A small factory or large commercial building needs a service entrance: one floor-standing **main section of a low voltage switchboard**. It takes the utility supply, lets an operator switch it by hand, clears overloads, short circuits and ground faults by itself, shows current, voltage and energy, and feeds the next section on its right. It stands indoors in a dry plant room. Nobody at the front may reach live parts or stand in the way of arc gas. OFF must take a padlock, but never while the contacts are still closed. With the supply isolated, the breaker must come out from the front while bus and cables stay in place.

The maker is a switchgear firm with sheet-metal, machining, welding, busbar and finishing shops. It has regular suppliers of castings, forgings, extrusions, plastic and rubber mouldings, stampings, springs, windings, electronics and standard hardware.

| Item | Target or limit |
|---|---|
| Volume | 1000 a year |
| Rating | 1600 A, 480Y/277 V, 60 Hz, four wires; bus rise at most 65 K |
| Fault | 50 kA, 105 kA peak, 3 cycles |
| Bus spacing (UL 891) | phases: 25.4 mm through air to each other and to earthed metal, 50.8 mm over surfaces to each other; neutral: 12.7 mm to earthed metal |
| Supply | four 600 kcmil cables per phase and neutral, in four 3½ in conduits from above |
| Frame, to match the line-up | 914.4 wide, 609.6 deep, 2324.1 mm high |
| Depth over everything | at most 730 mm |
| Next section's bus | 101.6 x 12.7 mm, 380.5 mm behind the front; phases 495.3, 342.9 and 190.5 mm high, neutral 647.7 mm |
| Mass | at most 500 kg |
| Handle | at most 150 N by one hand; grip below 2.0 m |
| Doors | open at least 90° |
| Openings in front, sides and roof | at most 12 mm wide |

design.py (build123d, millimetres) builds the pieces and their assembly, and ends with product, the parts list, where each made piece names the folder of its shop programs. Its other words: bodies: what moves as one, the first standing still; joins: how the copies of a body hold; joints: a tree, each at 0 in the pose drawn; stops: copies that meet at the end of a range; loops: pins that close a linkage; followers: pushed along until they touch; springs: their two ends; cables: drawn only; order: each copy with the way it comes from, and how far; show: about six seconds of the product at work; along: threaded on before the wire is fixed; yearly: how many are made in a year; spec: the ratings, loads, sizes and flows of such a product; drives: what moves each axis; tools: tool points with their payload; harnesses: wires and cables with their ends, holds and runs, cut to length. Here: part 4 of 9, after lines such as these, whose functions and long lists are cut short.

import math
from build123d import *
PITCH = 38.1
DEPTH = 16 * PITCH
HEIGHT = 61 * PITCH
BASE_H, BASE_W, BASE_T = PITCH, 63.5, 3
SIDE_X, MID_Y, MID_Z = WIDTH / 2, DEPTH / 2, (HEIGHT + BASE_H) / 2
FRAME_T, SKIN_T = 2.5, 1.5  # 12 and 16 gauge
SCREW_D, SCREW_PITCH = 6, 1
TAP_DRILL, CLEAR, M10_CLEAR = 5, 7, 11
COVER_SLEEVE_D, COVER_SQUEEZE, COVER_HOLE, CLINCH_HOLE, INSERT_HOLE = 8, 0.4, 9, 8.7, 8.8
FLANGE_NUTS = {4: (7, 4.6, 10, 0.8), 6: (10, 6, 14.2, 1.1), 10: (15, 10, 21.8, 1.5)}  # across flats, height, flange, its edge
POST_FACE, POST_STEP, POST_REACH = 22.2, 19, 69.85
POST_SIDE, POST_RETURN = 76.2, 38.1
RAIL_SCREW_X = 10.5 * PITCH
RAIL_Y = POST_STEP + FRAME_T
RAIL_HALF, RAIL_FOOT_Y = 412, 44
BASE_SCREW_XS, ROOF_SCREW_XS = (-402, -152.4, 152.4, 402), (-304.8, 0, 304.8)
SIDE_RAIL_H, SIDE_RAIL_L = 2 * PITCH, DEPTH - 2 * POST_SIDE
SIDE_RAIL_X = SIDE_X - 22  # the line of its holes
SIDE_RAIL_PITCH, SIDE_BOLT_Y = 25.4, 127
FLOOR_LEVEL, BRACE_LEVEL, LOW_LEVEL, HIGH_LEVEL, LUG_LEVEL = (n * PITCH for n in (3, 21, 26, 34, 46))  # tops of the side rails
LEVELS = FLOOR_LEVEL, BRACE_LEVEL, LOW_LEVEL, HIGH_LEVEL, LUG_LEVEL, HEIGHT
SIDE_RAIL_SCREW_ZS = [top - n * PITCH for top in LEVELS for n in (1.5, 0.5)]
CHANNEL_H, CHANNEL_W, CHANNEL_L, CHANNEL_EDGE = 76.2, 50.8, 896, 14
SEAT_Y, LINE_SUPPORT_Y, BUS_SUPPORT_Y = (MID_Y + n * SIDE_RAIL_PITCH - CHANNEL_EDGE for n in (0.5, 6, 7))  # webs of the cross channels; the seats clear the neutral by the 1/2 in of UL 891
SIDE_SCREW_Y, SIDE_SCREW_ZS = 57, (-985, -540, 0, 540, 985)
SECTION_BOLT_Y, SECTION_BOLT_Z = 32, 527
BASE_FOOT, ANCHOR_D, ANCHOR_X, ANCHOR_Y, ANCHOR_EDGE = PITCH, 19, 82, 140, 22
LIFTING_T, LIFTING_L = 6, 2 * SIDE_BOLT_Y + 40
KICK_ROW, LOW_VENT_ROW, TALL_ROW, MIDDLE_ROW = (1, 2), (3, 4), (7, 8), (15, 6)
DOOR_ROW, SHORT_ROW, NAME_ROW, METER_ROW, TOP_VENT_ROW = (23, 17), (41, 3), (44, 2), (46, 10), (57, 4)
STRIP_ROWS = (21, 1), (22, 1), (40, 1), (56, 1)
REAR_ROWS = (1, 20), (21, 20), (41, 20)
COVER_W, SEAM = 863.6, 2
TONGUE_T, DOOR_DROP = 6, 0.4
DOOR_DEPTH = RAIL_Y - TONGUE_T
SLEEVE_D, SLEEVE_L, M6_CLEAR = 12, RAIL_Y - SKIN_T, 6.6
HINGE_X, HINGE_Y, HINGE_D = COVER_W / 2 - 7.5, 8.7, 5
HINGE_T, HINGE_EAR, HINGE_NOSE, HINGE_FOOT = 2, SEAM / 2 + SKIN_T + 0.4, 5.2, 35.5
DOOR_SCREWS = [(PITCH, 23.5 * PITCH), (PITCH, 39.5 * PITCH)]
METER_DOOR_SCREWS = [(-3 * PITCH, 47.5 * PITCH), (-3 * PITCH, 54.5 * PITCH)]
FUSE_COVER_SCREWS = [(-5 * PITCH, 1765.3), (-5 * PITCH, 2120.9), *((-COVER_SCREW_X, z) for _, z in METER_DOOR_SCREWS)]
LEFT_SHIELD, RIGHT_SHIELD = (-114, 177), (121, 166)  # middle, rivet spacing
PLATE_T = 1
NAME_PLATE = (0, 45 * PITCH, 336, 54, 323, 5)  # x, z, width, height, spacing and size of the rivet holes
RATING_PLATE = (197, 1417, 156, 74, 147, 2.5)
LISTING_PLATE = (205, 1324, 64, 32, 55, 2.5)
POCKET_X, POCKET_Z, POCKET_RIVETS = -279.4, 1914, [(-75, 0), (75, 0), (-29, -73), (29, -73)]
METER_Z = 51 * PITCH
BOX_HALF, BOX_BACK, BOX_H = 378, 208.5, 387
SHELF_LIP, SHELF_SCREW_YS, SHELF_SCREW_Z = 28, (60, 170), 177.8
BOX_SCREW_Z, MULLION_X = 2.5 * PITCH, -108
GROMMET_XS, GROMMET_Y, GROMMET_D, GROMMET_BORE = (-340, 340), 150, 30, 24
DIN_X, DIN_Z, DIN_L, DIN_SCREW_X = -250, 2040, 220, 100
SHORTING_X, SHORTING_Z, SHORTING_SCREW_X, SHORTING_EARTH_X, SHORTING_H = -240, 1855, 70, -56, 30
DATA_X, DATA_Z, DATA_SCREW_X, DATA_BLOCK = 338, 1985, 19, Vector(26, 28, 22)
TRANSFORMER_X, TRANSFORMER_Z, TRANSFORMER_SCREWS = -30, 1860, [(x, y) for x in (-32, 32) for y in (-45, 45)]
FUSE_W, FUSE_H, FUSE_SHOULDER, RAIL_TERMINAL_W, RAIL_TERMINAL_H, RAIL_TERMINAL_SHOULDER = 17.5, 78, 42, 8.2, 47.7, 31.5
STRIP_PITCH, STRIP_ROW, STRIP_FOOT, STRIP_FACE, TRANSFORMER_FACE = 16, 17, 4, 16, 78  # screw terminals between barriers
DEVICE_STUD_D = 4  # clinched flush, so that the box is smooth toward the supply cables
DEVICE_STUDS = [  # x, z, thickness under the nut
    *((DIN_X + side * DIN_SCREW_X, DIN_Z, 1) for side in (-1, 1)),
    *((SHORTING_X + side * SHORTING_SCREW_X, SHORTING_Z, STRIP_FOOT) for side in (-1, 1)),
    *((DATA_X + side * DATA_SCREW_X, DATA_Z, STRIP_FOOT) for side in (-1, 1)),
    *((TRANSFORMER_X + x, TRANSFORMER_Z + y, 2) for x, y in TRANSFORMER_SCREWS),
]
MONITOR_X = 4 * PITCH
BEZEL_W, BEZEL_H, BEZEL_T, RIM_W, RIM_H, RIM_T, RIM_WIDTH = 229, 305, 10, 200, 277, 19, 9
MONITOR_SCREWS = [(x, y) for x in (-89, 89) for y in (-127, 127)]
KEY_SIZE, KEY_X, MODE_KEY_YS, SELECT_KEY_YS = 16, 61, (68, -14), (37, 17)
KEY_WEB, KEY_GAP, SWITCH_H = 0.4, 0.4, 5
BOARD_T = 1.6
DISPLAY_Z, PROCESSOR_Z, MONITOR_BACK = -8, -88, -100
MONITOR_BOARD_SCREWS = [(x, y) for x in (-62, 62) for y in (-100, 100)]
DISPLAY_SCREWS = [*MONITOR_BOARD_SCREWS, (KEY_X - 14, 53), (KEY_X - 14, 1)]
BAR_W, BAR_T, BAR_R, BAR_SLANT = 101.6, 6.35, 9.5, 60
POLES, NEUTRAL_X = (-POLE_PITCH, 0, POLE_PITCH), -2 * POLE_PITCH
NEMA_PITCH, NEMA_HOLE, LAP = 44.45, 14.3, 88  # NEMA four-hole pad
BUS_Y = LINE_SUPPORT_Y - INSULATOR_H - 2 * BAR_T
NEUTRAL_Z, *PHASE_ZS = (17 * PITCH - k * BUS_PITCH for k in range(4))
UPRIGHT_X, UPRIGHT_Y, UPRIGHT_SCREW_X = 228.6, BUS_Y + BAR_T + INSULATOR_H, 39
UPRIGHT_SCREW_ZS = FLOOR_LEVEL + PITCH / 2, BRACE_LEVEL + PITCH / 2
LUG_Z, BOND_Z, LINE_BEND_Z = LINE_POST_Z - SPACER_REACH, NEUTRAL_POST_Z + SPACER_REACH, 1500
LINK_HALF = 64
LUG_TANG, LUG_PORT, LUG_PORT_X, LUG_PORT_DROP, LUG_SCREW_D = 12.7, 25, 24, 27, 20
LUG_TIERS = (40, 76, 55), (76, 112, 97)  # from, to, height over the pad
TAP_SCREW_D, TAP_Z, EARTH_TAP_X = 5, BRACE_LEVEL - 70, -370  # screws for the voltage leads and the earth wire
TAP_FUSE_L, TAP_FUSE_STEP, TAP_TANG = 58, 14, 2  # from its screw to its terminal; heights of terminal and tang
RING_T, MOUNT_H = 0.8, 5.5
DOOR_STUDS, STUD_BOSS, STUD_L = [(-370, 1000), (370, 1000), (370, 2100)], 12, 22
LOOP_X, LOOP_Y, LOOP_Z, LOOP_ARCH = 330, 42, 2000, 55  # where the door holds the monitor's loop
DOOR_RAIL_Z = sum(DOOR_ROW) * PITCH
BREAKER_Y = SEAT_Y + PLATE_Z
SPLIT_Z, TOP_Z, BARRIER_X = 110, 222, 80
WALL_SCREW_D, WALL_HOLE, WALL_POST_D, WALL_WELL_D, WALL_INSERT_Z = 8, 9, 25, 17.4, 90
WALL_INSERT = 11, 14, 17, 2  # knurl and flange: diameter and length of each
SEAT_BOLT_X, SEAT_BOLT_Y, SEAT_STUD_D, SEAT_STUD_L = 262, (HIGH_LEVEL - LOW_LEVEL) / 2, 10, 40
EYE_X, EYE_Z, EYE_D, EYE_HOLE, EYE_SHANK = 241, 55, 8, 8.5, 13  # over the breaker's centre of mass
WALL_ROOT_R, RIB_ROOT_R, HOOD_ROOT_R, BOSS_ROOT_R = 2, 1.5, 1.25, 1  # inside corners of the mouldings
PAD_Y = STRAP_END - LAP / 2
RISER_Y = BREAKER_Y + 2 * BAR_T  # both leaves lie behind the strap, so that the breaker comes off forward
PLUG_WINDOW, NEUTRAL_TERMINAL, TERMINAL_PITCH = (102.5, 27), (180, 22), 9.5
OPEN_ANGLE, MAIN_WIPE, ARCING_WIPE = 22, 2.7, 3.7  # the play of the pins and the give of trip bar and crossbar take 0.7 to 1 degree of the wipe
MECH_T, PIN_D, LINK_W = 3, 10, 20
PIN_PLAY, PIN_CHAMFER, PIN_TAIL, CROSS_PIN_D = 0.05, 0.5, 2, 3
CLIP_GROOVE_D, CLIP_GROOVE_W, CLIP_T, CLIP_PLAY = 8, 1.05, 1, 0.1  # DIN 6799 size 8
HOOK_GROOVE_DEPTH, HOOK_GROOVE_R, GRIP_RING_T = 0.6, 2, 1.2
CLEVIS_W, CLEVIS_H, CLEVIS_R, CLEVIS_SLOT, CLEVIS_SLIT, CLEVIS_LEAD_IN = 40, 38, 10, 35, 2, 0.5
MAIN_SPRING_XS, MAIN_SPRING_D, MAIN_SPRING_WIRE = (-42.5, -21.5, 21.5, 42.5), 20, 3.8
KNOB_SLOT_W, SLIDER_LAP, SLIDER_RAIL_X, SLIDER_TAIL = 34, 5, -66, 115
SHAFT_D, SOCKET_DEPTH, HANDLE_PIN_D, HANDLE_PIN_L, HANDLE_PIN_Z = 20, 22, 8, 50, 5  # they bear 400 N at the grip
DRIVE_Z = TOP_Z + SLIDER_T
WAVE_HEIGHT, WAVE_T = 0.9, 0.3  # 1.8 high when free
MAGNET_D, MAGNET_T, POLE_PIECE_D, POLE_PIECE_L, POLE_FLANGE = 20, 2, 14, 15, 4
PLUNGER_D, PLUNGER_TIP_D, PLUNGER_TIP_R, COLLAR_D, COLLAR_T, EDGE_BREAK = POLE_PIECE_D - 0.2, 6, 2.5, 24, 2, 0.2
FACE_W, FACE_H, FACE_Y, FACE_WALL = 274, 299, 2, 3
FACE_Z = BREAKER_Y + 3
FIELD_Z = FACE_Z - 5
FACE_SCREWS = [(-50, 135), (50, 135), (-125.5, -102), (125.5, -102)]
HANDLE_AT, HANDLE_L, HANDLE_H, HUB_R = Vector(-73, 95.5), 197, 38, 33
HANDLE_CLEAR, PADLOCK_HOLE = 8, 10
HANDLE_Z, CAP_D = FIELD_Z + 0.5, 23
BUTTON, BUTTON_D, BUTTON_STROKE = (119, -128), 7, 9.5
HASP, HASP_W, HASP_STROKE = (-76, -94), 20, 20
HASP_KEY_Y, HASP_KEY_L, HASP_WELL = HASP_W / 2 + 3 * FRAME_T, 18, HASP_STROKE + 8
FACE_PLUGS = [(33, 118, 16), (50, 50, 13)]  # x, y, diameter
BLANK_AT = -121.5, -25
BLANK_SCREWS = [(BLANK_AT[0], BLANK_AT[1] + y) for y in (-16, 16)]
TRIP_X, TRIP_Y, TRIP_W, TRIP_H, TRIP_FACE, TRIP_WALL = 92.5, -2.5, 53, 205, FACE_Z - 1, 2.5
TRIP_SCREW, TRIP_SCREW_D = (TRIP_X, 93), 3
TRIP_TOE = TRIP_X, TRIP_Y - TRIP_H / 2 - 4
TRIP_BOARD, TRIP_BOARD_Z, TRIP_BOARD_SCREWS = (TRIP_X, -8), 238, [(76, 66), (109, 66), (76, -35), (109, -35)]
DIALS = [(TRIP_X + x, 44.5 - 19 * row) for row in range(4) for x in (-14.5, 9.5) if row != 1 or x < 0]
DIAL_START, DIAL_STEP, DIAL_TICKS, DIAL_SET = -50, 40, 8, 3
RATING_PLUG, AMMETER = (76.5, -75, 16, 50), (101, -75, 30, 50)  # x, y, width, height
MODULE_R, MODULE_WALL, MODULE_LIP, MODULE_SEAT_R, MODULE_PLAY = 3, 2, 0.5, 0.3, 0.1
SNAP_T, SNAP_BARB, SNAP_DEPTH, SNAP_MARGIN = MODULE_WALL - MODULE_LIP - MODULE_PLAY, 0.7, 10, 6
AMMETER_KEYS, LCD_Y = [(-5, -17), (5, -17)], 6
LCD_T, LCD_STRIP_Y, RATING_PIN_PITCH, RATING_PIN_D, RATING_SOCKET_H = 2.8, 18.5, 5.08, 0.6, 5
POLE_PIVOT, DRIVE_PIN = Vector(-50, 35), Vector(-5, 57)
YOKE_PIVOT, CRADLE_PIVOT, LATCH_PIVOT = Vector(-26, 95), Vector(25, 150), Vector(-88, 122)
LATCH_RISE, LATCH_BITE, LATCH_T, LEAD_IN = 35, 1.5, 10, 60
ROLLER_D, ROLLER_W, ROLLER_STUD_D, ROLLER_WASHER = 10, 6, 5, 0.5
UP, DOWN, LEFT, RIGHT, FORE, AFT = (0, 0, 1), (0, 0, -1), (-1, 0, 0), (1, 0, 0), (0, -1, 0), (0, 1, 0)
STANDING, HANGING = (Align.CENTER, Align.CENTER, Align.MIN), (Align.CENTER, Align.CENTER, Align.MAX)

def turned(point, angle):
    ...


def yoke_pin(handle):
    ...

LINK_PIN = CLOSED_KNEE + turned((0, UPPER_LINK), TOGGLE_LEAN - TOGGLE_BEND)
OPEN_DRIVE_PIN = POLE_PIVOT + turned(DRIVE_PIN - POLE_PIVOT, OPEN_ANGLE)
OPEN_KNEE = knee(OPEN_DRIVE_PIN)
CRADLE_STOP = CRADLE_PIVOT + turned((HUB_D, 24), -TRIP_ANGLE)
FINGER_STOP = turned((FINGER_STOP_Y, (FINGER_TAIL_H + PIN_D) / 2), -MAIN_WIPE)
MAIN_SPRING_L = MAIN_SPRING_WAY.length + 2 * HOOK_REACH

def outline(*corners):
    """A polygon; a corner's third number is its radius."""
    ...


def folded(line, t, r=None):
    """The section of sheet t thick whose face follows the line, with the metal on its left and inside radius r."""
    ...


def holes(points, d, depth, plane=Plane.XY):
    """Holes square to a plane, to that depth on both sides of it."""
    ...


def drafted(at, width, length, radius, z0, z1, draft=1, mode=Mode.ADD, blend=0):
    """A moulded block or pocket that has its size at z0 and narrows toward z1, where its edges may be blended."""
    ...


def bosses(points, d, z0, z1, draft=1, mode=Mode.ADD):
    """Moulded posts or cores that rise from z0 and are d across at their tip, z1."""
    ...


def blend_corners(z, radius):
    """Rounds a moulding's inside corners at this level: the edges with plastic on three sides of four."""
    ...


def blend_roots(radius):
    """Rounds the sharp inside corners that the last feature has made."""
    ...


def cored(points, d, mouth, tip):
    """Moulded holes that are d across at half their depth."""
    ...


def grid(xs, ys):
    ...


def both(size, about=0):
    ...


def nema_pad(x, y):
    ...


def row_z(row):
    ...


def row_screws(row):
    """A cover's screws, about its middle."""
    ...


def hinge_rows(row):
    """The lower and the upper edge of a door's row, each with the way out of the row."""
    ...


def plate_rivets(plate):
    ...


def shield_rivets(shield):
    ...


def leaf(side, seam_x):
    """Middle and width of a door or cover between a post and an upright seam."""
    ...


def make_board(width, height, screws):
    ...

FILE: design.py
def handle_plan(grow, z):
    """The lever seen from the front, so much larger all round than its top face."""
    head, waist, tip, end = 15.5 + grow, 9.2 + grow, 7 + grow, -HANDLE_L - grow
    with BuildSketch(Plane.XY.offset(z), mode=Mode.PRIVATE) as sketch:
        with BuildLine():
            ThreePointArc((head, 20 + grow / 2), (0, 25.5 + grow), (-head, 20 + grow / 2))
            ThreePointArc((-head, 20 + grow / 2), (-waist, -90), (-tip, end))
            Line((-tip, end), (tip, end))
            ThreePointArc((tip, end), (waist, -90), (head, 20 + grow / 2))
        make_face()
    return sketch.sketch


def make_handle():
    wall = 4
    with BuildPart() as part:
        loft([handle_plan(3, HANDLE_CLEAR), handle_plan(0, HANDLE_H)], ruled=True)
        fillet(part.edges().group_by(Axis.Z)[-1], 2)
        revolve(Plane.XZ * outline((0, 0), (HUB_R - 0.2, 0), (HUB_R, HANDLE_CLEAR), (HUB_R - 3, 20, 5), (0, 26)), Axis.Z)
        with BuildPart(mode=Mode.SUBTRACT):
            loft([handle_plan(3 - wall, HANDLE_CLEAR), handle_plan(0.4 - wall, HANDLE_H - wall)], ruled=True)
            bosses([(0, 0)], 2 * HUB_R + 2, HANDLE_H, 0, mode=Mode.SUBTRACT)
        blend_roots(wall / 2)
        for y, length in ((-20, 8), (18, 4)):
            drafted((0, y), 17, length, 2, HANDLE_CLEAR, HANDLE_H - wall, mode=Mode.SUBTRACT, blend=wall / 4)
        with BuildPart(mode=Mode.SUBTRACT):
            revolve(Plane.XZ * outline((0, 0), (HUB_R - wall, 0), (HUB_R - wall - 2.5, 16.5), (0, 22)), Axis.Z)
            drafted((0, 0), 2 * HUB_R, 30, 0, SOCKET_DEPTH + 1, 0, mode=Mode.SUBTRACT)  # the rib that takes the shaft
            drafted((0, 0), 38, 2 * HUB_R, 0, 0, SOCKET_DEPTH, mode=Mode.INTERSECT)
        blend_roots(wall / 4)
        cored([(0, 0)], SHAFT_D + 0.3, 0, SOCKET_DEPTH)
        drafted((0, 0), HANDLE_PIN_L + 0.6, HANDLE_PIN_D + 0.3, 0.5, 0, HANDLE_PIN_Z + HANDLE_PIN_D / 2 + 0.4, 0.5, Mode.SUBTRACT)
        holes([(0, 0)], M6_CLEAR, HANDLE_H)
        cored([(0, 0)], 15.9, HANDLE_H, SOCKET_DEPTH + wall)
    return part.part


def make_handle_cap():
    """Its two barbed rings grip the handle's bore."""
    with BuildPart() as part:
        rings = [(r, z - 2.4 * k) for k in range(2) for r, z in ((7.8, -1.6), (8.15, -2.1), (7.8, -3.4))]
        profile = outline((0, 2), (CAP_D / 2, 2, 1.5), (CAP_D / 2, 0), (7.8, 0), *rings, (7.5, -6.5), (6.5, -6.5), (6.3, 0, 0.5), (0, 0))
        revolve(Plane.XZ * profile, Axis.Z)
    return part.part


def slider_notch(mode):
    """The slider's tail leaves the escutcheon here."""
    drafted(((SLIDER_RAIL_X + 55) / 2, FACE_Y - FACE_H / 2), 59 - SLIDER_RAIL_X, 4 * FACE_WALL, 0, TOP_Z, DRIVE_Z + 0.5, 5, mode)


def make_escutcheon():
    inside = FIELD_Z - FACE_WALL
    with BuildPart() as part:
        drafted((0, FACE_Y), FACE_W + 1, FACE_H + 1, 6, TOP_Z, FACE_Z)
        fillet(part.edges().group_by(Axis.Z)[-1], 1.5)
        drafted((0, FACE_Y), FACE_W - 5, FACE_H - 5, 3, TOP_Z, FACE_Z - FACE_WALL, mode=Mode.SUBTRACT, blend=FACE_WALL / 2)
        drafted((-37, 19), 196, 260, 0, FACE_Z - FACE_WALL, inside)
        blend_roots(BOSS_ROOT_R)
        drafted((-36.5, 18), 189, 252, 2, FACE_Z, FIELD_Z, 5, Mode.SUBTRACT, BOSS_ROOT_R)  # the handle's field
        drafted((96.5, 18), 69, 252, 2, FACE_Z, TRIP_FACE, mode=Mode.SUBTRACT)  # the trip unit's bay
        drafted((TRIP_X, TRIP_Y), TRIP_W + 0.2, TRIP_H + 0.2, 3, FACE_Z, inside, mode=Mode.SUBTRACT)
        for x, width in ((-98.5, 67), (-9, 86), (90.5, 83)):
            drafted((x, -129.5), width, 28, 1.5, FACE_Z, FACE_Z - 0.5, mode=Mode.SUBTRACT)  # label fields
        drafted((96.5, 123), 65, 39, 1.5, TRIP_FACE, TRIP_FACE - 0.3, mode=Mode.SUBTRACT)
        drafted((HASP[0], HASP[1] + 1), 30, 28, 2, FIELD_Z, FIELD_Z - 1, 5, Mode.SUBTRACT)  # finger room round the hasp
        for x, y, d in FACE_PLUGS:
            bosses([(x, y)], d, FIELD_Z, FIELD_Z - 0.6, 5, Mode.SUBTRACT)  # break-outs for accessories
        slider_notch(Mode.SUBTRACT)
        bosses(FACE_SCREWS[:3], 11, inside, TOP_Z, 0.5)
        blend_roots(FACE_WALL / 4)
        bosses(FACE_SCREWS[3:], 11, FACE_Z - FACE_WALL, TOP_Z, 0.5)
        blend_roots(FACE_WALL / 4)
        bosses(FACE_SCREWS, 8.4, FACE_Z, FIELD_Z - 3.8, mode=Mode.SUBTRACT)
        bosses(FACE_SCREWS[:2], 13, FIELD_Z, FIELD_Z - 1, 20, Mode.SUBTRACT)
        cored(FACE_SCREWS, 4.8, FIELD_Z, TOP_Z)
        bosses([HANDLE_AT], SHAFT_D + 9, inside, DRIVE_Z + WAVE_HEIGHT)
        blend_roots(FACE_WALL / 4)
        cored([HANDLE_AT], SHAFT_D + 0.35, FIELD_Z, DRIVE_Z)
        holes([BUTTON], BUTTON_D + 0.4, FACE_Z)
        bosses(BLANK_SCREWS, 9, inside, FIELD_Z - 9)
        holes(BLANK_SCREWS, 3.3, FACE_Z)
        bosses([TRIP_TOE], 6, FACE_Z - FACE_WALL, TOP_Z + TRIP_WALL + 0.2, 0.5)  # holds the trip unit's toe down
        blend_roots(FACE_WALL / 4)
        for x in both(5.4, HASP[0]):
            drafted((x, HASP[1]), 8, HASP_W, 0, inside, TOP_Z + 2, 0.5)  # guides of the hasp
        drafted(HASP, FRAME_T + 0.3, HASP_W + 0.3, 0, FIELD_Z, inside, 0, Mode.SUBTRACT)
    return part.part


def make_padlock_hasp():
    """Pulls out of the face for a padlock; its key then stands in the slider's notch and locks the drive at OFF."""
    half, ear, t = HASP_W / 2, FIELD_Z - FACE_WALL - HASP_STROKE - TOP_Z, FRAME_T
    top, edge = FACE_Z - TOP_Z, HASP_KEY_Y - 2 * t - 0.5
    with BuildPart() as part:
        extrude(Pos(Z=-HASP_WELL) * folded([(t / 2, -edge), (t / 2, HASP_KEY_Y), (HASP_KEY_L, HASP_KEY_Y)], t, 2 * t), HASP_WELL + top)
        key = (-edge, -HASP_WELL), (HASP_W, -HASP_WELL), (HASP_W, -0.5), (edge, -0.5)
        side = [(edge, ear), (half, ear), (half, top, 3)]
        extrude(Plane.YZ * outline(*key, *side, *((-y, *rest) for y, *rest in reversed(side))), HASP_KEY_L, both=True, mode=Mode.INTERSECT)
        holes([(0, 25)], PADLOCK_HOLE, t, Plane.YZ)
    return part.part


def make_interlock_blank():
    with BuildPart() as part:
        with BuildSketch():
            RectangleRounded(15.5, 42, 1.5)
        extrude(amount=MECH_T)
        holes([Vector(at) - BLANK_AT for at in BLANK_SCREWS], 4.5, MECH_T)
    return part.part


def make_trip_case():
    inside = TRIP_FACE - TRIP_WALL
    with BuildPart() as part:
        drafted((TRIP_X, TRIP_Y), TRIP_W, TRIP_H, 3, TOP_Z, TRIP_FACE, 0.5, blend=2.5)
        drafted((TRIP_X, TRIP_Y), TRIP_W - 4.2, TRIP_H - 4.2, 1.2, TOP_Z, inside, 0.5, Mode.SUBTRACT, 0.6)
        bosses(TRIP_BOARD_SCREWS, 6, inside, TRIP_BOARD_Z + BOARD_T)
        blend_corners(inside, 0.5)
        drafted((TRIP_X, TRIP_SCREW[1] + 1), 8.4, 10.4, 1, inside, TOP_Z, 0.5)  # the screw's well
        blend_roots(0.5)
        drafted((TRIP_X, TRIP_SCREW[1] + 1.2), 5, 7.4, 2, TOP_Z, inside, 0.5, Mode.SUBTRACT, 0.5)
        holes([TRIP_SCREW], 3.4, FACE_Z)
        drafted(TRIP_TOE, 30, 11, 1, TOP_Z, TOP_Z + TRIP_WALL)
        blend_roots(BOSS_ROOT_R)
        cored(TRIP_BOARD_SCREWS, 2.3, TRIP_BOARD_Z, inside)
        holes(DIALS, 7.3, FACE_Z)
        for x, y, width, height in (RATING_PLUG, AMMETER):
            drafted((x, y), width - 2 * MODULE_LIP, height - 2 * MODULE_LIP, MODULE_R - MODULE_LIP, TRIP_FACE, inside - 1, 0, Mode.SUBTRACT)
            chamfer(part.edges(Select.LAST).group_by(Axis.Z)[-1], MODULE_SEAT_R)
            for end in both(height / 2 - MODULE_LIP + 0.9, y):
                drafted((x, end), width - 2 * SNAP_MARGIN + 2, 1.8, 0, inside, TRIP_FACE - SNAP_DEPTH, 0.5)  # the module's hooks catch under these ribs
        with BuildSketch(Plane.XY.offset(TRIP_FACE)):
            with Locations((TRIP_X, 66)):
                Rectangle(TRIP_W - 6, 20)  # blank for an option module
            with Locations(*grid([TRIP_X], (80, 83, 86, 35, 16, -3, -22, -30, -34, -38, -42, -46))):
                Rectangle(TRIP_W, 1)  # grip ribs, and the lines between the rows of dials
            with Locations((DIALS[-1][0] + 9, DIALS[-1][1] - 5.5)):
                Circle(1.6)  # lamp window
            with Locations(*DIALS), PolarLocations(5.5, DIAL_TICKS, DIAL_START, DIAL_TICKS * DIAL_STEP):
                Rectangle(1.6, 0.6)  # ticks
        extrude(amount=-0.4, mode=Mode.SUBTRACT)
    return part.part


def make_trip_board():
    with BuildPart() as part:
        add(make_board(TRIP_W - 7, 186, [Vector(at) - TRIP_BOARD for at in TRIP_BOARD_SCREWS]))
        holes([Vector(RATING_PLUG[0], y) - TRIP_BOARD for y in both(RATING_PIN_PITCH / 2, RATING_PLUG[1])], 0.8, BOARD_T)  # for the tails of the rating plug's socket
    return part.part


def make_module(module, rise):
    """A cap that snaps into the trip unit's face; the hooks' sloping backs let a screwdriver pry it out."""
    width, height = module[2:]
    end, catch = height / 2 - MODULE_LIP - MODULE_PLAY, MODULE_PLAY - SNAP_DEPTH
    with BuildPart() as part:
        drafted((0, 0), width, height, MODULE_R, 0, rise, 3, blend=2)
        drafted((0, 0), width - height + 2 * end, 2 * end, MODULE_R - MODULE_LIP, 0, -TRIP_WALL, 0)
        blend_corners(0, MODULE_SEAT_R)
        barb = (end, catch), (end + SNAP_BARB, catch - 0.4), (end - 0.2, catch - 2.6)
        hook = outline((end - SNAP_T, -TRIP_WALL), (end, -TRIP_WALL), *barb, (end - SNAP_T + 0.4, catch - 2.6))
        for plane in (Plane.YZ, Plane.YZ.rotated((0, 0, 180))):
            extrude(plane * hook, width / 2 - SNAP_MARGIN, both=True)
        drafted((0, 0), width - 2 * MODULE_WALL, height - 2 * MODULE_WALL, MODULE_R - MODULE_WALL, -TRIP_WALL, rise - MODULE_WALL, mode=Mode.SUBTRACT, blend=0.5)
    return part.part


def make_rating_plug():
    return make_module(RATING_PLUG, 3)


def make_ammeter_case():
    with BuildPart() as part:
        add(make_module(AMMETER, 3))
        drafted((0, LCD_Y), 16, 23, 1, 3, 0, 3, Mode.SUBTRACT)
        holes(AMMETER_KEYS, 6.3, 3)
    return part.part


def make_ammeter_key():
    """Its skirt stands on the trip unit's board; on a thin web, the stem brings its carbon-printed tip down on two lands."""
    foot = TRIP_BOARD_Z + BOARD_T - TRIP_FACE
    with BuildPart() as part:
        skirt = (4.7, 1), (4.9, foot), (4.2, foot), (4, 1 - KEY_WEB)
        revolve(Plane.XZ * outline((0, 3.8), (2.9, 3.8, 0.6), (3, 1), *skirt, (2.8, 1 - KEY_WEB), (2.5, foot + KEY_GAP), (0, foot + KEY_GAP)), Axis.Z)
    return part.part


def make_spring(outer, wire, length):
    with BuildPart() as part:
        Cylinder(outer / 2, length, align=STANDING)
        Hole(outer / 2 - wire)
    return part.part


def make_main_spring():
    """Coils and two loops, as far as the middle of the wire over each pin."""
    r, loop = (MAIN_SPRING_D - MAIN_SPRING_WIRE) / 2, MAIN_SPRING_D - 2 * MAIN_SPRING_WIRE
    coils = make_spring(MAIN_SPRING_D, MAIN_SPRING_WIRE, MAIN_SPRING_L - 2 * loop)
    with BuildPart() as part:
        with Locations((0, 0, loop)):
            add(coils)
        with Locations(Plane.XZ), Locations((0, r), (0, MAIN_SPRING_L - r)):
            Torus(r, MAIN_SPRING_WIRE / 2)
        Box(2 * MAIN_SPRING_D, 2 * MAIN_SPRING_D, MAIN_SPRING_L, align=STANDING, mode=Mode.INTERSECT)
    return part.part


# Bought parts


def shank(d, length):
    revolve(Plane.XZ * outline((0, 0), (d / 2, 0), (d / 2, 0.6 - length), (d / 2 - 0.6, -length), (0, -length)), Axis.Z)


def make_hex_screw(d, length, flats, head, flange=0, slot=False):
    with BuildPart() as part:
        with BuildSketch():
            RegularPolygon(flats / 2, 6, major_radius=False)
        extrude(amount=head)
        if flange:
            Cylinder(flange / 2, head / 4, align=STANDING)
        if slot:
            with Locations((0, 0, head)):
                Box(1.6, flats, 2.2, align=HANGING, mode=Mode.SUBTRACT)
        shank(d, length)
    return part.part


def make_slotted_screw(length):
    """Slotted hexagon washer head."""
    return make_hex_screw(SCREW_D, length, 10, 5.6, 13, slot=True)


def make_cover_screw():
    """Threaded to the head, in a captive sleeve: its teeth are pressed through the paint before the sleeve seats and saves the cover from dishing."""
    with BuildPart() as part:
        add(make_slotted_screw(POST_STEP + 6))
        Cylinder(COVER_SLEEVE_D / 2, POST_STEP - COVER_SQUEEZE, align=HANGING)
    return part.part


def make_flange_bolt(d, length):
    return make_hex_screw(d, length, *{10: (15, 9.2, 22.3), 12: (16, 11.5, 26.6)}[d])


def make_pad_bolt():
    """Its ribbed neck is drawn into the rear leaf, where it stays and can't turn."""
    with BuildPart() as part:
        Cylinder(13, 5, align=STANDING)
        fillet(part.edges().sort_by(Axis.Z)[-1], 3)
        shank(NEMA_HOLE + 0.08, BAR_T)
        shank(12, 55)
    return part.part


def make_seat_stud():
    with BuildPart() as part:
        Cylinder(7.85, 2.3, align=STANDING)
        shank(SEAT_STUD_D, SEAT_STUD_L)
    return part.part


def make_eye_bolt():
    """DIN 580."""
    with BuildPart() as part:
        revolve(Plane.XZ * outline((0, 0), (10, 0), (10, 2.7), (2.2, 6), (0, 6)), Axis.Z)
        with Locations(Plane.XZ), Locations((0, 18)):
            Torus(14, 4)
        shank(EYE_D, EYE_SHANK)
    return part.part


def make_nut(d):
    flats, height = {5: (8, 4.7), 8: (13, 6.8), 10: (16, 8.4), 12: (18, 10.8)}[d]
    with BuildPart() as part:
        with BuildSketch():
            RegularPolygon(flats / 2, 6, major_radius=False)
            Circle(d / 2, mode=Mode.SUBTRACT)
        extrude(amount=height)
    return part.part


def make_flange_nut(d):
    flats, height, flange, edge = FLANGE_NUTS[d]
    with BuildPart() as part:
        with BuildSketch():
            RegularPolygon(flats / 2, 6, major_radius=False)
        extrude(amount=height)
        Cylinder(flange / 2, edge, align=STANDING)
        Hole(d / 2)
    return part.part


def make_clinch_stud(length):
    """As pressed in, with its head sunk in the sheet."""
    with BuildPart() as part:
        Cylinder(DEVICE_STUD_D / 2, length, align=STANDING)
        chamfer(part.edges().sort_by(Axis.Z)[-1], 0.5)
    return part.part


def make_flanged_insert():
    """Pressed in from behind, so that its flange takes the screw's pull."""
    knurl, length, flange, thickness = WALL_INSERT
    with BuildPart() as part:
        shank(knurl, length)
        Cylinder(flange / 2, thickness, align=STANDING)
        Hole(WALL_SCREW_D / 2)
    return part.part


def make_clinch_nut():
    with BuildPart() as part:
        Cylinder(5.5, 4, align=STANDING)
        Cylinder(CLINCH_HOLE / 2, 0.9, align=HANGING)
        Hole(SCREW_D / 2)
    return part.part


def make_insert(d, outside, length):
    """Cuts its own thread in laminate and thermoset."""
    with BuildPart() as part:
        shank(outside, length)
        Hole(d / 2)
    return part.part


def make_closed_insert(d, flats, length, depth=0):
    """For casting in: the hexagon takes the torque, the groove the pull."""
    with BuildPart() as part:
        with BuildSketch():
            RegularPolygon(flats / 2, 6, major_radius=False)
        extrude(amount=-length)
        with Locations((0, 0, -length / 2)):
            Cylinder(flats, length / 5, mode=Mode.SUBTRACT)
            Cylinder((d + flats) / 4, length / 5)
        if depth:
            holes([(0, 0)], d, depth)
    return part.part


def make_magnet():
    with BuildPart() as part:
        Cylinder(MAGNET_D / 2, MAGNET_T, align=STANDING)
        chamfer(part.edges().filter_by(GeomType.CIRCLE), EDGE_BREAK)
    return part.part


def make_washer(bore, outside, thickness):
    """Plain, or conical and pressed flat."""
    with BuildPart() as part:
        Cylinder(outside / 2, thickness, align=STANDING)
        Hole(bore / 2)
    return part.part


def make_wave_washer():
    """Takes up the handle shaft's end play and steadies the handle."""
    wave, turns = (WAVE_HEIGHT - WAVE_T) / 2, [math.radians(10 * k) for k in range(36)]
    rims = [Edge.make_spline([(r * math.cos(a), r * math.sin(a), wave + wave * math.cos(3 * a)) for a in turns], periodic=True) for r in (SHAFT_D / 2 + 0.15, 14)]
    with BuildPart() as part:
        extrude(Face.make_surface_from_curves(*rims), WAVE_T, UP)
    return part.part


def make_pivot_spring():
    """A curved washer, pressed in its slit of the clevis; it is 3 high when free, and its bow leads it in."""
    with BuildPart() as part:
        Cylinder(11, CLEVIS_SLIT, align=STANDING)
        Hole(PIN_D / 2 + 0.25)
    return part.part


def make_pan_screw(d, length, pointed=True, low=False):
    r, head = 0.95 * d, (0.55 if low else 0.8) * d
    with BuildPart() as part:
        point = [(d / 2, 0.8 * d - length), (0.1 * d, -length)] if pointed else [(d / 2, 0.5 - length), (d / 2 - 0.5, -length)]
        revolve(Plane.XZ * outline((0, head), (r, head, 0.45 * d), (r, 0), (d / 2, 0), *point, (0, -length)), Axis.Z)
        with Locations((0, 0, head)), PolarLocations(0, 2, 0, 180):
            Box(0.9 * d, 0.2 * d, 0.45 * d, align=HANGING, mode=Mode.SUBTRACT)
    return part.part


def make_socket_screw(d, length, key, head=0):
    """A cap screw with a head so wide, or a set screw."""
    with BuildPart() as part:
        shank(d, length)
        if head:
            Cylinder(head / 2, d, align=STANDING)
        with BuildSketch(Plane.XY.offset(d if head else 0)):
            RegularPolygon(key / 2, 6, major_radius=False)
        extrude(amount=-0.7 * key, mode=Mode.SUBTRACT)
    return part.part


def make_dowel(d, length):
    with BuildPart() as part:
        Cylinder(d / 2, length, align=STANDING)
        chamfer(part.edges().filter_by(GeomType.CIRCLE), d / 10)
    return part.part


def make_spring_pin():
    with BuildPart() as part:
        Cylinder(CROSS_PIN_D / 2, 20)
        chamfer(part.edges().filter_by(GeomType.CIRCLE), 0.3)
        Hole(CROSS_PIN_D / 2 - 0.6)
        Box(CROSS_PIN_D, 0.4, 20, align=(Align.MAX, Align.CENTER, Align.CENTER), mode=Mode.SUBTRACT)
    return part.part


def make_disc_springs(hole, outside, pairs, height):
    """Discs in series, as pressed to that height."""
    bore, rim, t, rise = hole / 2, outside / 2, 0.4, height / pairs / 2
    with BuildPart() as part:
        pair = outline((rim - t, 0), (rim, 0), (rim, t), (bore + t, rise), (rim, 2 * rise - t), (rim, 2 * rise), (rim - t, 2 * rise), (bore, rise + t), (bore, rise - t))
        for k in range(pairs):
            revolve(Plane.XZ * Pos(0, 2 * k * rise) * pair, Axis.Z)
    return part.part


def make_roller_stud():
    with BuildPart() as part:
        shank(ROLLER_STUD_D, LATCH_T)
        Cylinder(ROLLER_D / 2 - 1, ROLLER_WASHER, align=STANDING)
        Cylinder(ROLLER_STUD_D / 2, ROLLER_WASHER + ROLLER_W, align=STANDING)
        with Locations((0, 0, ROLLER_WASHER + ROLLER_W)):
            Cylinder(ROLLER_D / 2 - 1, 1, align=STANDING)
        with BuildSketch(part.faces().sort_by(Axis.Z)[-1]):
            RegularPolygon(1.5, 6, major_radius=False)
        extrude(amount=-3, mode=Mode.SUBTRACT)
    return part.part


def make_e_clip():
    with BuildPart() as part:
        with BuildSketch():
            Circle(8)
            Circle(CLIP_GROOVE_D / 2, mode=Mode.SUBTRACT)
            Rectangle(8, 6.8, align=(Align.MIN, Align.CENTER), mode=Mode.SUBTRACT)
        extrude(amount=CLIP_T)
    return part.part


def make_grip_ring():
    """As sprung onto a plain shaft."""
    with BuildPart() as part:
        with BuildSketch():
            with Locations((-0.7, 0)):
                Circle(7.8)
            Circle((PIN_D - PIN_PLAY) / 2, mode=Mode.SUBTRACT)
            Rectangle(9, 2, align=(Align.MIN, Align.CENTER), mode=Mode.SUBTRACT)
        extrude(amount=GRIP_RING_T / 2, both=True)
    return part.part


def make_blind_rivet(d, grip):
    """As set."""
    with BuildPart() as part:
        head = (0, 0.1 * d), (0.25 * d, 0.1 * d), (0.25 * d, 0.4 * d), (0.7 * d, 0.35 * d, 0.5 * d), (1.05 * d, 0.12 * d), (1.05 * d, 0)
        bulb = (d / 2, -grip), (0.72 * d, -grip), (0.72 * d, -grip - d / 2), (d / 2, -grip - d), (0, -grip - d)
        revolve(Plane.XZ * outline(*head, (d / 2, 0), *bulb), Axis.Z)
    return part.part


def make_grommet():
    neck, rim, bore = GROMMET_D / 2, GROMMET_D / 2 + 3, GROMMET_BORE / 2
    with BuildPart() as part:
        flanges = (rim, 2, 0.8), (rim, 0, 0.8), (neck, 0), (neck, -FRAME_T), (rim, -FRAME_T, 0.8), (rim, -FRAME_T - 2, 0.8)
        revolve(Plane.XZ * outline((bore, 2, 0.8), *flanges, (bore, -FRAME_T - 2, 0.8)), Axis.Z)
    return part.part


def make_tie_mount():
    """The bundle lies along x."""
    with BuildPart() as part:
        Box(25, 25, 2, align=STANDING)
        Box(11, 10, MOUNT_H, align=STANDING)
        with Locations((0, 0, 2)):
            Box(5.5, 10, 1.8, align=STANDING, mode=Mode.SUBTRACT)
    return part.part


def make_earth_stud():
    with BuildPart() as part:
        Cylinder(5, STUD_BOSS, align=STANDING)
        Cylinder(TAP_SCREW_D / 2, STUD_L, align=STANDING)
        chamfer(part.edges().sort_by(Axis.Z)[-1], 0.5)
    return part.part


def terminal_screw():
    """M4, tightened on a ring terminal."""
    Cylinder(2, RING_T, align=STANDING)
    with Locations((0, 0, RING_T)):
        Cylinder(3.6, 2.8, align=STANDING)
    with Locations((0, 0, RING_T + 2.8)):
        Box(8, 1, 2.4, mode=Mode.SUBTRACT)


def make_neutral_terminal():
    """Two screw terminals between barriers, with solder tails that pass through the cover."""
    with BuildPart() as part:
        Box(14, 4 * TERMINAL_PITCH, 7, align=STANDING)
        with GridLocations(0, TERMINAL_PITCH, 1, 3):
            Box(14, 1.2, 14, align=STANDING)
        with GridLocations(0, TERMINAL_PITCH, 1, 2):
            Box(2.8, 0.8, 12, align=HANGING)
            with Locations((0, 0, 7)):
                terminal_screw()
        holes(grid([0], both(1.5 * TERMINAL_PITCH)), 4.5, 7)
    return part.part


def make_ground_lug():
    with BuildPart() as part:
        extrude(Plane.YZ * outline((14, 0), (14, BAR_T), (-14, BAR_T), (-14, 28), (-38, 28), (-38, 0)), 12.5, both=True)
        holes([(0, 0)], M10_CLEAR, BAR_T)
        holes([(0, 15)], 16, 12, Plane.XZ.offset(26))
        with Locations((0, -26, 28)):
            Cylinder(7, 5, align=STANDING)
    return part.part


def make_tap_fuse():
    """Its tang is screwed to the bar, so that no wire lies ahead of the fuse."""
    with BuildPart() as part:
        Box(16, 16, TAP_TANG, align=STANDING)
        with Locations((0, 8)):
            Box(20, TAP_FUSE_L - 2, 26, align=(Align.CENTER, Align.MIN, Align.MIN))
        holes([(0, 0)], TAP_SCREW_D + 0.5, TAP_TANG)
        with Locations((0, TAP_FUSE_L, TAP_FUSE_STEP)):
            Box(13, 12, 12, align=STANDING, mode=Mode.SUBTRACT)
            terminal_screw()
    return part.part


def make_dial_switch():
    with BuildPart() as part:
        Box(10, 10, 6, align=STANDING)
        holes([(0, 0)], 4.1, 4, Plane.XY.offset(6))
    return part.part


def make_dial():
    top = TRIP_FACE + 1 - TRIP_BOARD_Z - BOARD_T
    with BuildPart() as part:
        revolve(Plane.XZ * outline((0, 2), (2, 2), (2, 6), (3.5, 6), (3.5, top, 0.5), (0, top)), Axis.Z)
        with Locations((0, 0, top)):
            Box(5, 1, 1.5, align=HANGING, mode=Mode.SUBTRACT)
    return part.part


def make_ammeter_display():
    with BuildPart() as part:
        Box(21, 28, LCD_T, align=HANGING)
    return part.part


def make_display_strip():
    """Layered rubber that conducts from the board to the glass, as squeezed."""
    with BuildPart() as part:
        Box(21, 3, TRIP_FACE + 1 - LCD_T - TRIP_BOARD_Z - BOARD_T, align=STANDING)
    return part.part


def make_rating_resistor():
    with BuildPart() as part:
        Box(4, 10, 10, align=HANGING)
        with GridLocations(0, RATING_PIN_PITCH, 1, 2):
            Cylinder(RATING_PIN_D / 2, TRIP_FACE - TRIP_BOARD_Z - BOARD_T, align=HANGING)
    return part.part


def make_rating_socket():
    """Two spring contacts behind funnels, as they grip the plug's pins."""
    with BuildPart() as part:
        Box(RATING_PIN_PITCH / 2, 1.5 * RATING_PIN_PITCH, RATING_SOCKET_H, align=STANDING)
        with GridLocations(0, RATING_PIN_PITCH, 1, 2):
            Cylinder(RATING_PIN_D / 2, 3, align=HANGING)
            with Locations((0, 0, RATING_SOCKET_H)):
                CounterSinkHole(RATING_PIN_D / 2, 0.9, RATING_SOCKET_H - 0.5)
    return part.part


def make_din_rail():
    """Top-hat rail 35 x 7.5."""
    with BuildPart() as part:
        hat = folded([(-17.5, 6.5), (-13.5, 6.5), (-13.5, 0), (13.5, 0), (13.5, 6.5), (17.5, 6.5)], 1, 0.5)
        extrude(Plane.YZ * hat, DIN_L / 2, both=True)
        with BuildSketch(), GridLocations(25, 0, 9, 1):
            SlotOverall(15, 5.3)
        extrude(amount=1, mode=Mode.SUBTRACT)
    return part.part


def make_rail_device(width, height, shoulder, nose, depth, wired=True):
    """A modular device with a DIN foot; the rail's face is z = 0."""
    with BuildPart() as part:
        with Locations((0, 0, -5.5)):
            Box(width, height, shoulder + 5.5, align=STANDING)
        Box(width, nose, depth, align=STANDING)
        Box(width, 32, 5.5, align=HANGING, mode=Mode.SUBTRACT)
        Box(width, 35.2, 1.2, align=HANGING, mode=Mode.SUBTRACT)
        if wired:
            with Locations(*((0, y, shoulder / 2) for y in both(height / 2))):
                Box(0.6 * width, 16, 8, mode=Mode.SUBTRACT)
    return part.part


def make_shorting_block():
    """The earth wire lands on its bar; its screws earth one lead of each transformer to the bar, and short the other for meter work."""
    length = 14 - 2 * SHORTING_EARTH_X
    with BuildPart() as part:
        Box(2 * SHORTING_SCREW_X + 14, 50, STRIP_FOOT, align=STANDING)
        Box(length, 50, SHORTING_H - 2, align=STANDING)
        Box(length, 10, SHORTING_H, align=STANDING)
        with Locations((0, 0, STRIP_FACE)), GridLocations(STRIP_PITCH, 2 * STRIP_ROW, 6, 2):
            Box(13, 18, 14, align=STANDING, mode=Mode.SUBTRACT)
            terminal_screw()
        with Locations((STRIP_PITCH / 2, 0, SHORTING_H - RING_T)), GridLocations(2 * STRIP_PITCH, 0, 3, 1):
            terminal_screw()
        with Locations((SHORTING_EARTH_X, 0, SHORTING_H)):
            terminal_screw()
        holes(grid(both(SHORTING_SCREW_X), [0]), 4.5, STRIP_FOOT)
    return part.part


def make_data_terminal():
    """Takes the site's RS-485 cable."""
    with BuildPart() as part:
        Box(2 * DATA_SCREW_X + 12, 14, STRIP_FOOT, align=STANDING)
        Box(*DATA_BLOCK, align=STANDING)
        with Locations((0, 0, DATA_BLOCK.Z / 2)), GridLocations(RAIL_TERMINAL_W, DATA_BLOCK.Y, 3, 2):
            Box(5, 16, 6, mode=Mode.SUBTRACT)
        holes(grid((0, *both(RAIL_TERMINAL_W)), both(8)), 5, 5, Plane.XY.offset(DATA_BLOCK.Z))
        holes(grid(both(DATA_SCREW_X), [0]), 4.5, STRIP_FOOT)
    return part.part


def make_control_transformer():
    with BuildPart() as part:
        Box(86, 104, 2, align=STANDING)
        Box(86, 42, 74, align=STANDING)
        with BuildSketch(Plane.XY.offset(16)):
            RectangleRounded(56, 76, 10)
        extrude(amount=44)
        with Locations((0, 0, 74)):
            Box(70, 36, 12, align=STANDING)
        with Locations((0, 10, TRANSFORMER_FACE)), GridLocations(STRIP_PITCH, 0, 4, 1):
            Box(13, 18, 14, align=STANDING, mode=Mode.SUBTRACT)
            terminal_screw()
        holes(TRANSFORMER_SCREWS, 4.5, 2)
    return part.part


# Places of the copies


def front(x, z, y=0):
    """Facing the operator: x to the right, y up."""
    return Location(Plane((x, y, z), RIGHT, FORE))


def aim(way, *points):
    return [Location(Plane(point, z_dir=way)) for point in points]


def and_opposite(places):
    """With their twins, half a turn round the cabinet."""
    return places + [Pos(0, DEPTH) * Rot(Z=180) * place for place in places]


def beyond(places, grip):
    """At the far side of what a bolt clamps."""
    return [place * Pos(Z=-grip) * Rot(X=180) for place in places]


def on(frame, points, z=0, turn=Location()):
    return [frame * Pos(*tuple(point)[:2], z) * turn for point in points]


def placed(piece, places):
    return [place * piece for place in places]


FRONT, MONITOR, BREAKER = front(0, 0), front(MONITOR_X, METER_Z), front(0, MID_Z, BREAKER_Y)
OVER = Rot(Y=180)


def pivoted(pin, angle=0, x=0):
    """In the breaker, turned about one of the mechanism's pins."""
    return BREAKER * Pos(x, pin.X, pin.Y) * Rot(X=angle)


def edgewise(pin, angle=0, x=0):
    """The same for pins and flat links, whose own z lies along the pin."""
    return pivoted(pin, angle, x) * Location(Plane.YZ)


def door_place(side, seam_x, row):
    return front(leaf(side, seam_x)[0], row_z(row) - DOOR_DROP)


def door_edges(row):
    return both((row[1] * PITCH - SEAM) / 2, row_z(row) - DOOR_DROP)


def pad_bolts(x, z, y):
    return aim(AFT, *((u, y + 2 * BAR_T, v) for u, v in nema_pad(x, z)))


CHANNELS = [(BUS_SUPPORT_Y, FLOOR_LEVEL), (BUS_SUPPORT_Y, BRACE_LEVEL), (LINE_SUPPORT_Y, HIGH_LEVEL), (LINE_SUPPORT_Y, LUG_LEVEL), (SEAT_Y, LOW_LEVEL), (SEAT_Y, HIGH_LEVEL)]
FRONT_ROWS = KICK_ROW, LOW_VENT_ROW, TALL_ROW, MIDDLE_ROW, SHORT_ROW, NAME_ROW, TOP_VENT_ROW, *STRIP_ROWS
DOORS = (-1, DOOR_ROW), (1, DOOR_ROW), (1, METER_ROW)
FEEDS = NEUTRAL_X, *POLES

PINS = {  # pin, x of its origin
    "Carrier pin": grid((POLE_PIVOT, POLE_PIVOT + turned(FINGER_STOP, OPEN_ANGLE)), POLES),
    "Drive pin": [(OPEN_DRIVE_PIN, 0)],
    "Link pin": [(LINK_PIN, 0)],
    "Frame pin": [(CRADLE_PIVOT, 0), (CRADLE_STOP, 0)],
    "Yoke pin": [(yoke_pin(0), 0)],
    "Knee pin": [(OPEN_KNEE, 0)],
    "Trip bar": [(LATCH_PIVOT, 0)],
}

AT = {}
AT["Side base"] = and_opposite([Pos(-SIDE_X, MID_Y)])
AT["Anchor plate"] = [at for base in AT["Side base"] for at in on(base, grid([0], both(ANCHOR_Y)))]
AT["Front base"] = and_opposite([Location()])
AT["Corner post"] = and_opposite([Pos(-SIDE_X, 0, MID_Z), Pos(SIDE_X, 0, MID_Z) * OVER])
AT["Side rail"] = and_opposite([Location(Plane((-SIDE_X, MID_Y, top - SIDE_RAIL_H / 2), FORE, LEFT)) for top in LEVELS])
AT["Side rail screw"] = and_opposite(aim(AFT, *((x, POST_SIDE + FRAME_T, z) for x, z in grid(both(SIDE_RAIL_X), SIDE_RAIL_SCREW_ZS))))
AT["Base bolt"] = on(Location(), grid(both(SIDE_RAIL_X), both(SIDE_BOLT_Y, MID_Y)), BASE_H + FRAME_T)
AT["Base nut"] = beyond(AT["Base bolt"], FRAME_T + BASE_T)
AT["Cross rail"] = and_opposite([Pos(0, RAIL_Y, BASE_H), Pos(0, RAIL_Y, HEIGHT) * OVER]) + [Pos(0, RAIL_Y, DOOR_ROW[0] * PITCH), Pos(0, RAIL_Y, DOOR_RAIL_Z) * OVER]
AT["Cross rail screw"] = [rail * at for rail in AT["Cross rail"] for at in aim(AFT, *((x, FRAME_T, PITCH / 2) for x in both(RAIL_SCREW_X)))]
AT["Base screw"] = and_opposite(on(Location(), grid(BASE_SCREW_XS, [RAIL_FOOT_Y]), BASE_H + FRAME_T))
AT["Cross channel"] = [front(0, level + CHANNEL_H / 2, y) for y, level in CHANNELS]
AT["Channel screw"] = [Pos(x, y + CHANNEL_EDGE + step, level + FRAME_T) for y, level in CHANNELS for x in both(SIDE_RAIL_X) for step in (0, SIDE_RAIL_PITCH)]
AT["Bus upright"] = [Pos(x, UPRIGHT_Y, sum(UPRIGHT_SCREW_ZS) / 2) for x in both(UPRIGHT_X)]
AT["Upright screw"] = [front(x, z, BUS_SUPPORT_Y - FRAME_T) for middle in both(UPRIGHT_X) for x, z in grid(both(UPRIGHT_SCREW_X, middle), UPRIGHT_SCREW_ZS)]
AT["Lifting bar"] = and_opposite([Pos(-SIDE_RAIL_X, MID_Y, HEIGHT + SKIN_T)])
AT["Lifting bolt"] = on(Location(), grid(both(SIDE_RAIL_X), both(SIDE_BOLT_Y, MID_Y)), HEIGHT + SKIN_T + LIFTING_T)
AT["Backing bar"] = and_opposite([Pos(-SIDE_RAIL_X, MID_Y, HEIGHT - FRAME_T)])
AT["Lifting nut"] = beyond(AT["Lifting bolt"], 2 * LIFTING_T + SKIN_T + FRAME_T)
AT["Section bolt"] = aim(LEFT, *((SIDE_X - FRAME_T, y, MID_Z - SECTION_BOLT_Z) for y in (SECTION_BOLT_Y, DEPTH - SECTION_BOLT_Y)))
AT["Section nut"] = beyond(AT["Section bolt"], FRAME_T)

AT["Side sheet"] = and_opposite([Location(Plane((-SIDE_X, MID_Y, MID_Z), FORE, LEFT))])
AT["Side screw"] = [at for sheet in AT["Side sheet"] for at in on(sheet, grid(both(MID_Y - SIDE_SCREW_Y), SIDE_SCREW_ZS), SKIN_T)]
AT["Roof screw"] = and_opposite(on(Location(), grid(ROOF_SCREW_XS, [RAIL_FOOT_Y]), HEIGHT + SKIN_T))
AT["Rear cover"] = [front(0, row_z(row), DEPTH) * OVER for row in REAR_ROWS]
AT["Rear screw"] = [at for cover in AT["Rear cover"] for at in on(cover, row_screws(REAR_ROWS[0]))]
AT["Vent cover"] = [front(0, row_z(row)) for row in (LOW_VENT_ROW, TOP_VENT_ROW)]
AT["Filler strip"] = [front(0, row_z(row)) for row in STRIP_ROWS]
AT["Cover screw"] = [at for row in FRONT_ROWS for at in on(front(0, row_z(row)), row_screws(row))] + on(FRONT, FUSE_COVER_SCREWS)
AT["Hinge pin"] = [at for side, row in DOORS for z, way in zip(door_edges(row), (DOWN, UP)) for at in aim(way, (side * HINGE_X, HINGE_Y, z))]
AT["Hinge bracket"] = [Pos(side * RAIL_SCREW_X, 0, z) * Rot(Y=90 + 90 * way) for side, row in DOORS for z, way in hinge_rows(row)]
AT["Hinge screw"] = [at * front(0, -PITCH / 2, POST_STEP - HINGE_T) for at in AT["Hinge bracket"]]
AT["Door screw"] = on(FRONT, DOOR_SCREWS + METER_DOOR_SCREWS)
AT["Door nut"] = beyond(AT["Door screw"], RAIL_Y + FRAME_T)
AT["Door sleeve"] = on(FRONT, DOOR_SCREWS + METER_DOOR_SCREWS, -SKIN_T)
AT["Door tongue"] = [front(-10, z + step, DOOR_DEPTH) for z, step in zip(door_edges(DOOR_ROW), (12.5, -12.5))]
AT["Harness bracket"] = [Pos(LOOP_X, SKIN_T, LOOP_Z), Pos(LOOP_X - LOOP_ARCH, SKIN_T, LOOP_Z + LOOP_ARCH) * Rot(Y=-90)]
AT["Name rivet"] = on(FRONT, plate_rivets(NAME_PLATE), PLATE_T)
AT["Plate rivet"] = on(FRONT, plate_rivets(RATING_PLATE) + plate_rivets(LISTING_PLATE), PLATE_T)
AT["Shield rivet"] = on(FRONT, shield_rivets(LEFT_SHIELD) + shield_rivets(RIGHT_SHIELD))
AT["Pocket rivet"] = on(front(POCKET_X, POCKET_Z), POCKET_RIVETS)

AT["Box shelf"] = [Pos(0, (BOX_BACK + POST_STEP) / 2, z) * turn for z, turn in zip(both(BOX_H / 2, METER_Z), (OVER, Location()))]
AT["Shelf screw"] = [at for way in (LEFT, RIGHT) for at in aim(way, *((way[0] * (BOX_HALF + SKIN_T), y, z) for y, z in grid(SHELF_SCREW_YS, both(SHELF_SCREW_Z, METER_Z))))]
AT["Box screw"] = on(FRONT, grid(both(RAIL_SCREW_X), both(BOX_SCREW_Z, METER_Z)), SKIN_T - POST_STEP)
AT["Mullion screw"] = on(FRONT, grid([MULLION_X], both(SHELF_SCREW_Z, METER_Z)), -POST_STEP)
AT["Grommet"] = [at for shelf in AT["Box shelf"] for at in on(shelf, grid(GROMMET_XS, [GROMMET_Y - shelf.position.Y]))]
AT["Device nut"] = [front(x, z, BOX_BACK - t) for x, z, t in DEVICE_STUDS]
AT["Rail stud"], AT["Device stud"] = (on(FRONT, studs, -BOX_BACK - SKIN_T) for studs in (DEVICE_STUDS[:2], DEVICE_STUDS[2:]))
DIN_FACE = front(DIN_X, DIN_Z, BOX_BACK - 7.5)
AT["Fuse holder"] = on(DIN_FACE, [((k - 3.5) * FUSE_W, 0) for k in range(6)])
AT["Rail terminal"], AT["Earth terminal"] = (on(DIN_FACE, [(2 * FUSE_W + (k + 0.5) * RAIL_TERMINAL_W, 0) for k in ks]) for ks in ((0, 1), (2, 3)))
AT["End stop"] = on(DIN_FACE, [(-4 * FUSE_W - 4, 0), (2 * FUSE_W + 4 * RAIL_TERMINAL_W + 4, 0)])

AT["Mode key"] = on(MONITOR, grid([KEY_X], MODE_KEY_YS))
AT["Select key"] = on(MONITOR, grid([KEY_X], SELECT_KEY_YS))
AT["Bezel screw"] = on(MONITOR, MONITOR_SCREWS, RIM_T - 5)
AT["Display screw"] = on(MONITOR, DISPLAY_SCREWS, DISPLAY_Z - BOARD_T, OVER)
AT["Processor screw"] = on(MONITOR, MONITOR_BOARD_SCREWS, PROCESSOR_Z + BOARD_T)

RISER_YS = RISER_Y + BAR_T, RISER_Y - 2 * BAR_T
AT["Line riser"] = [Pos(x, y, MID_Z + PAD_Y) for y in RISER_YS for x in POLES]
AT["Load riser A"], AT["Load riser B"], AT["Load riser C"] = ([Pos(x, y, MID_Z - PAD_Y) for y in RISER_YS] for x in POLES)
AT["Through bar"] = [front(0, z, y) * Rot(Z=-90) for y in both(-BAR_T / 2, BUS_Y) for z in (NEUTRAL_Z, *PHASE_ZS)]
AT["Upper neutral"] = [front(NEUTRAL_X, MID_Z + LINK_HALF, y) for y in both(-1.5 * BAR_T, BUS_Y)]
AT["Lower neutral"] = [front(NEUTRAL_X, NEUTRAL_Z, y) for y in both(-1.5 * BAR_T, BUS_Y)]
AT["Neutral link"] = [front(NEUTRAL_X, MID_Z, y) for y in both(-BAR_T / 2, BUS_Y)]
AT["Bus spacer"] = [front(x, LUG_Z, BUS_Y) for x in FEEDS] + [front(NEUTRAL_X, BOND_Z, BUS_Y) * Rot(Z=180)]
AT["Cable lug"] = [front(x, LUG_Z, BUS_Y - 2 * BAR_T) for x in FEEDS]
AT["Lug screw"] = [at for lug in AT["Cable lug"] for y0, y1, top in LUG_TIERS for at in on(lug, grid(both(LUG_PORT_X), [(y0 + y1) / 2]), top)]
AT["Bus insulator"] = [front(x, z, UPRIGHT_Y) for x, z in grid(both(UPRIGHT_X), (NEUTRAL_Z, *PHASE_ZS))]
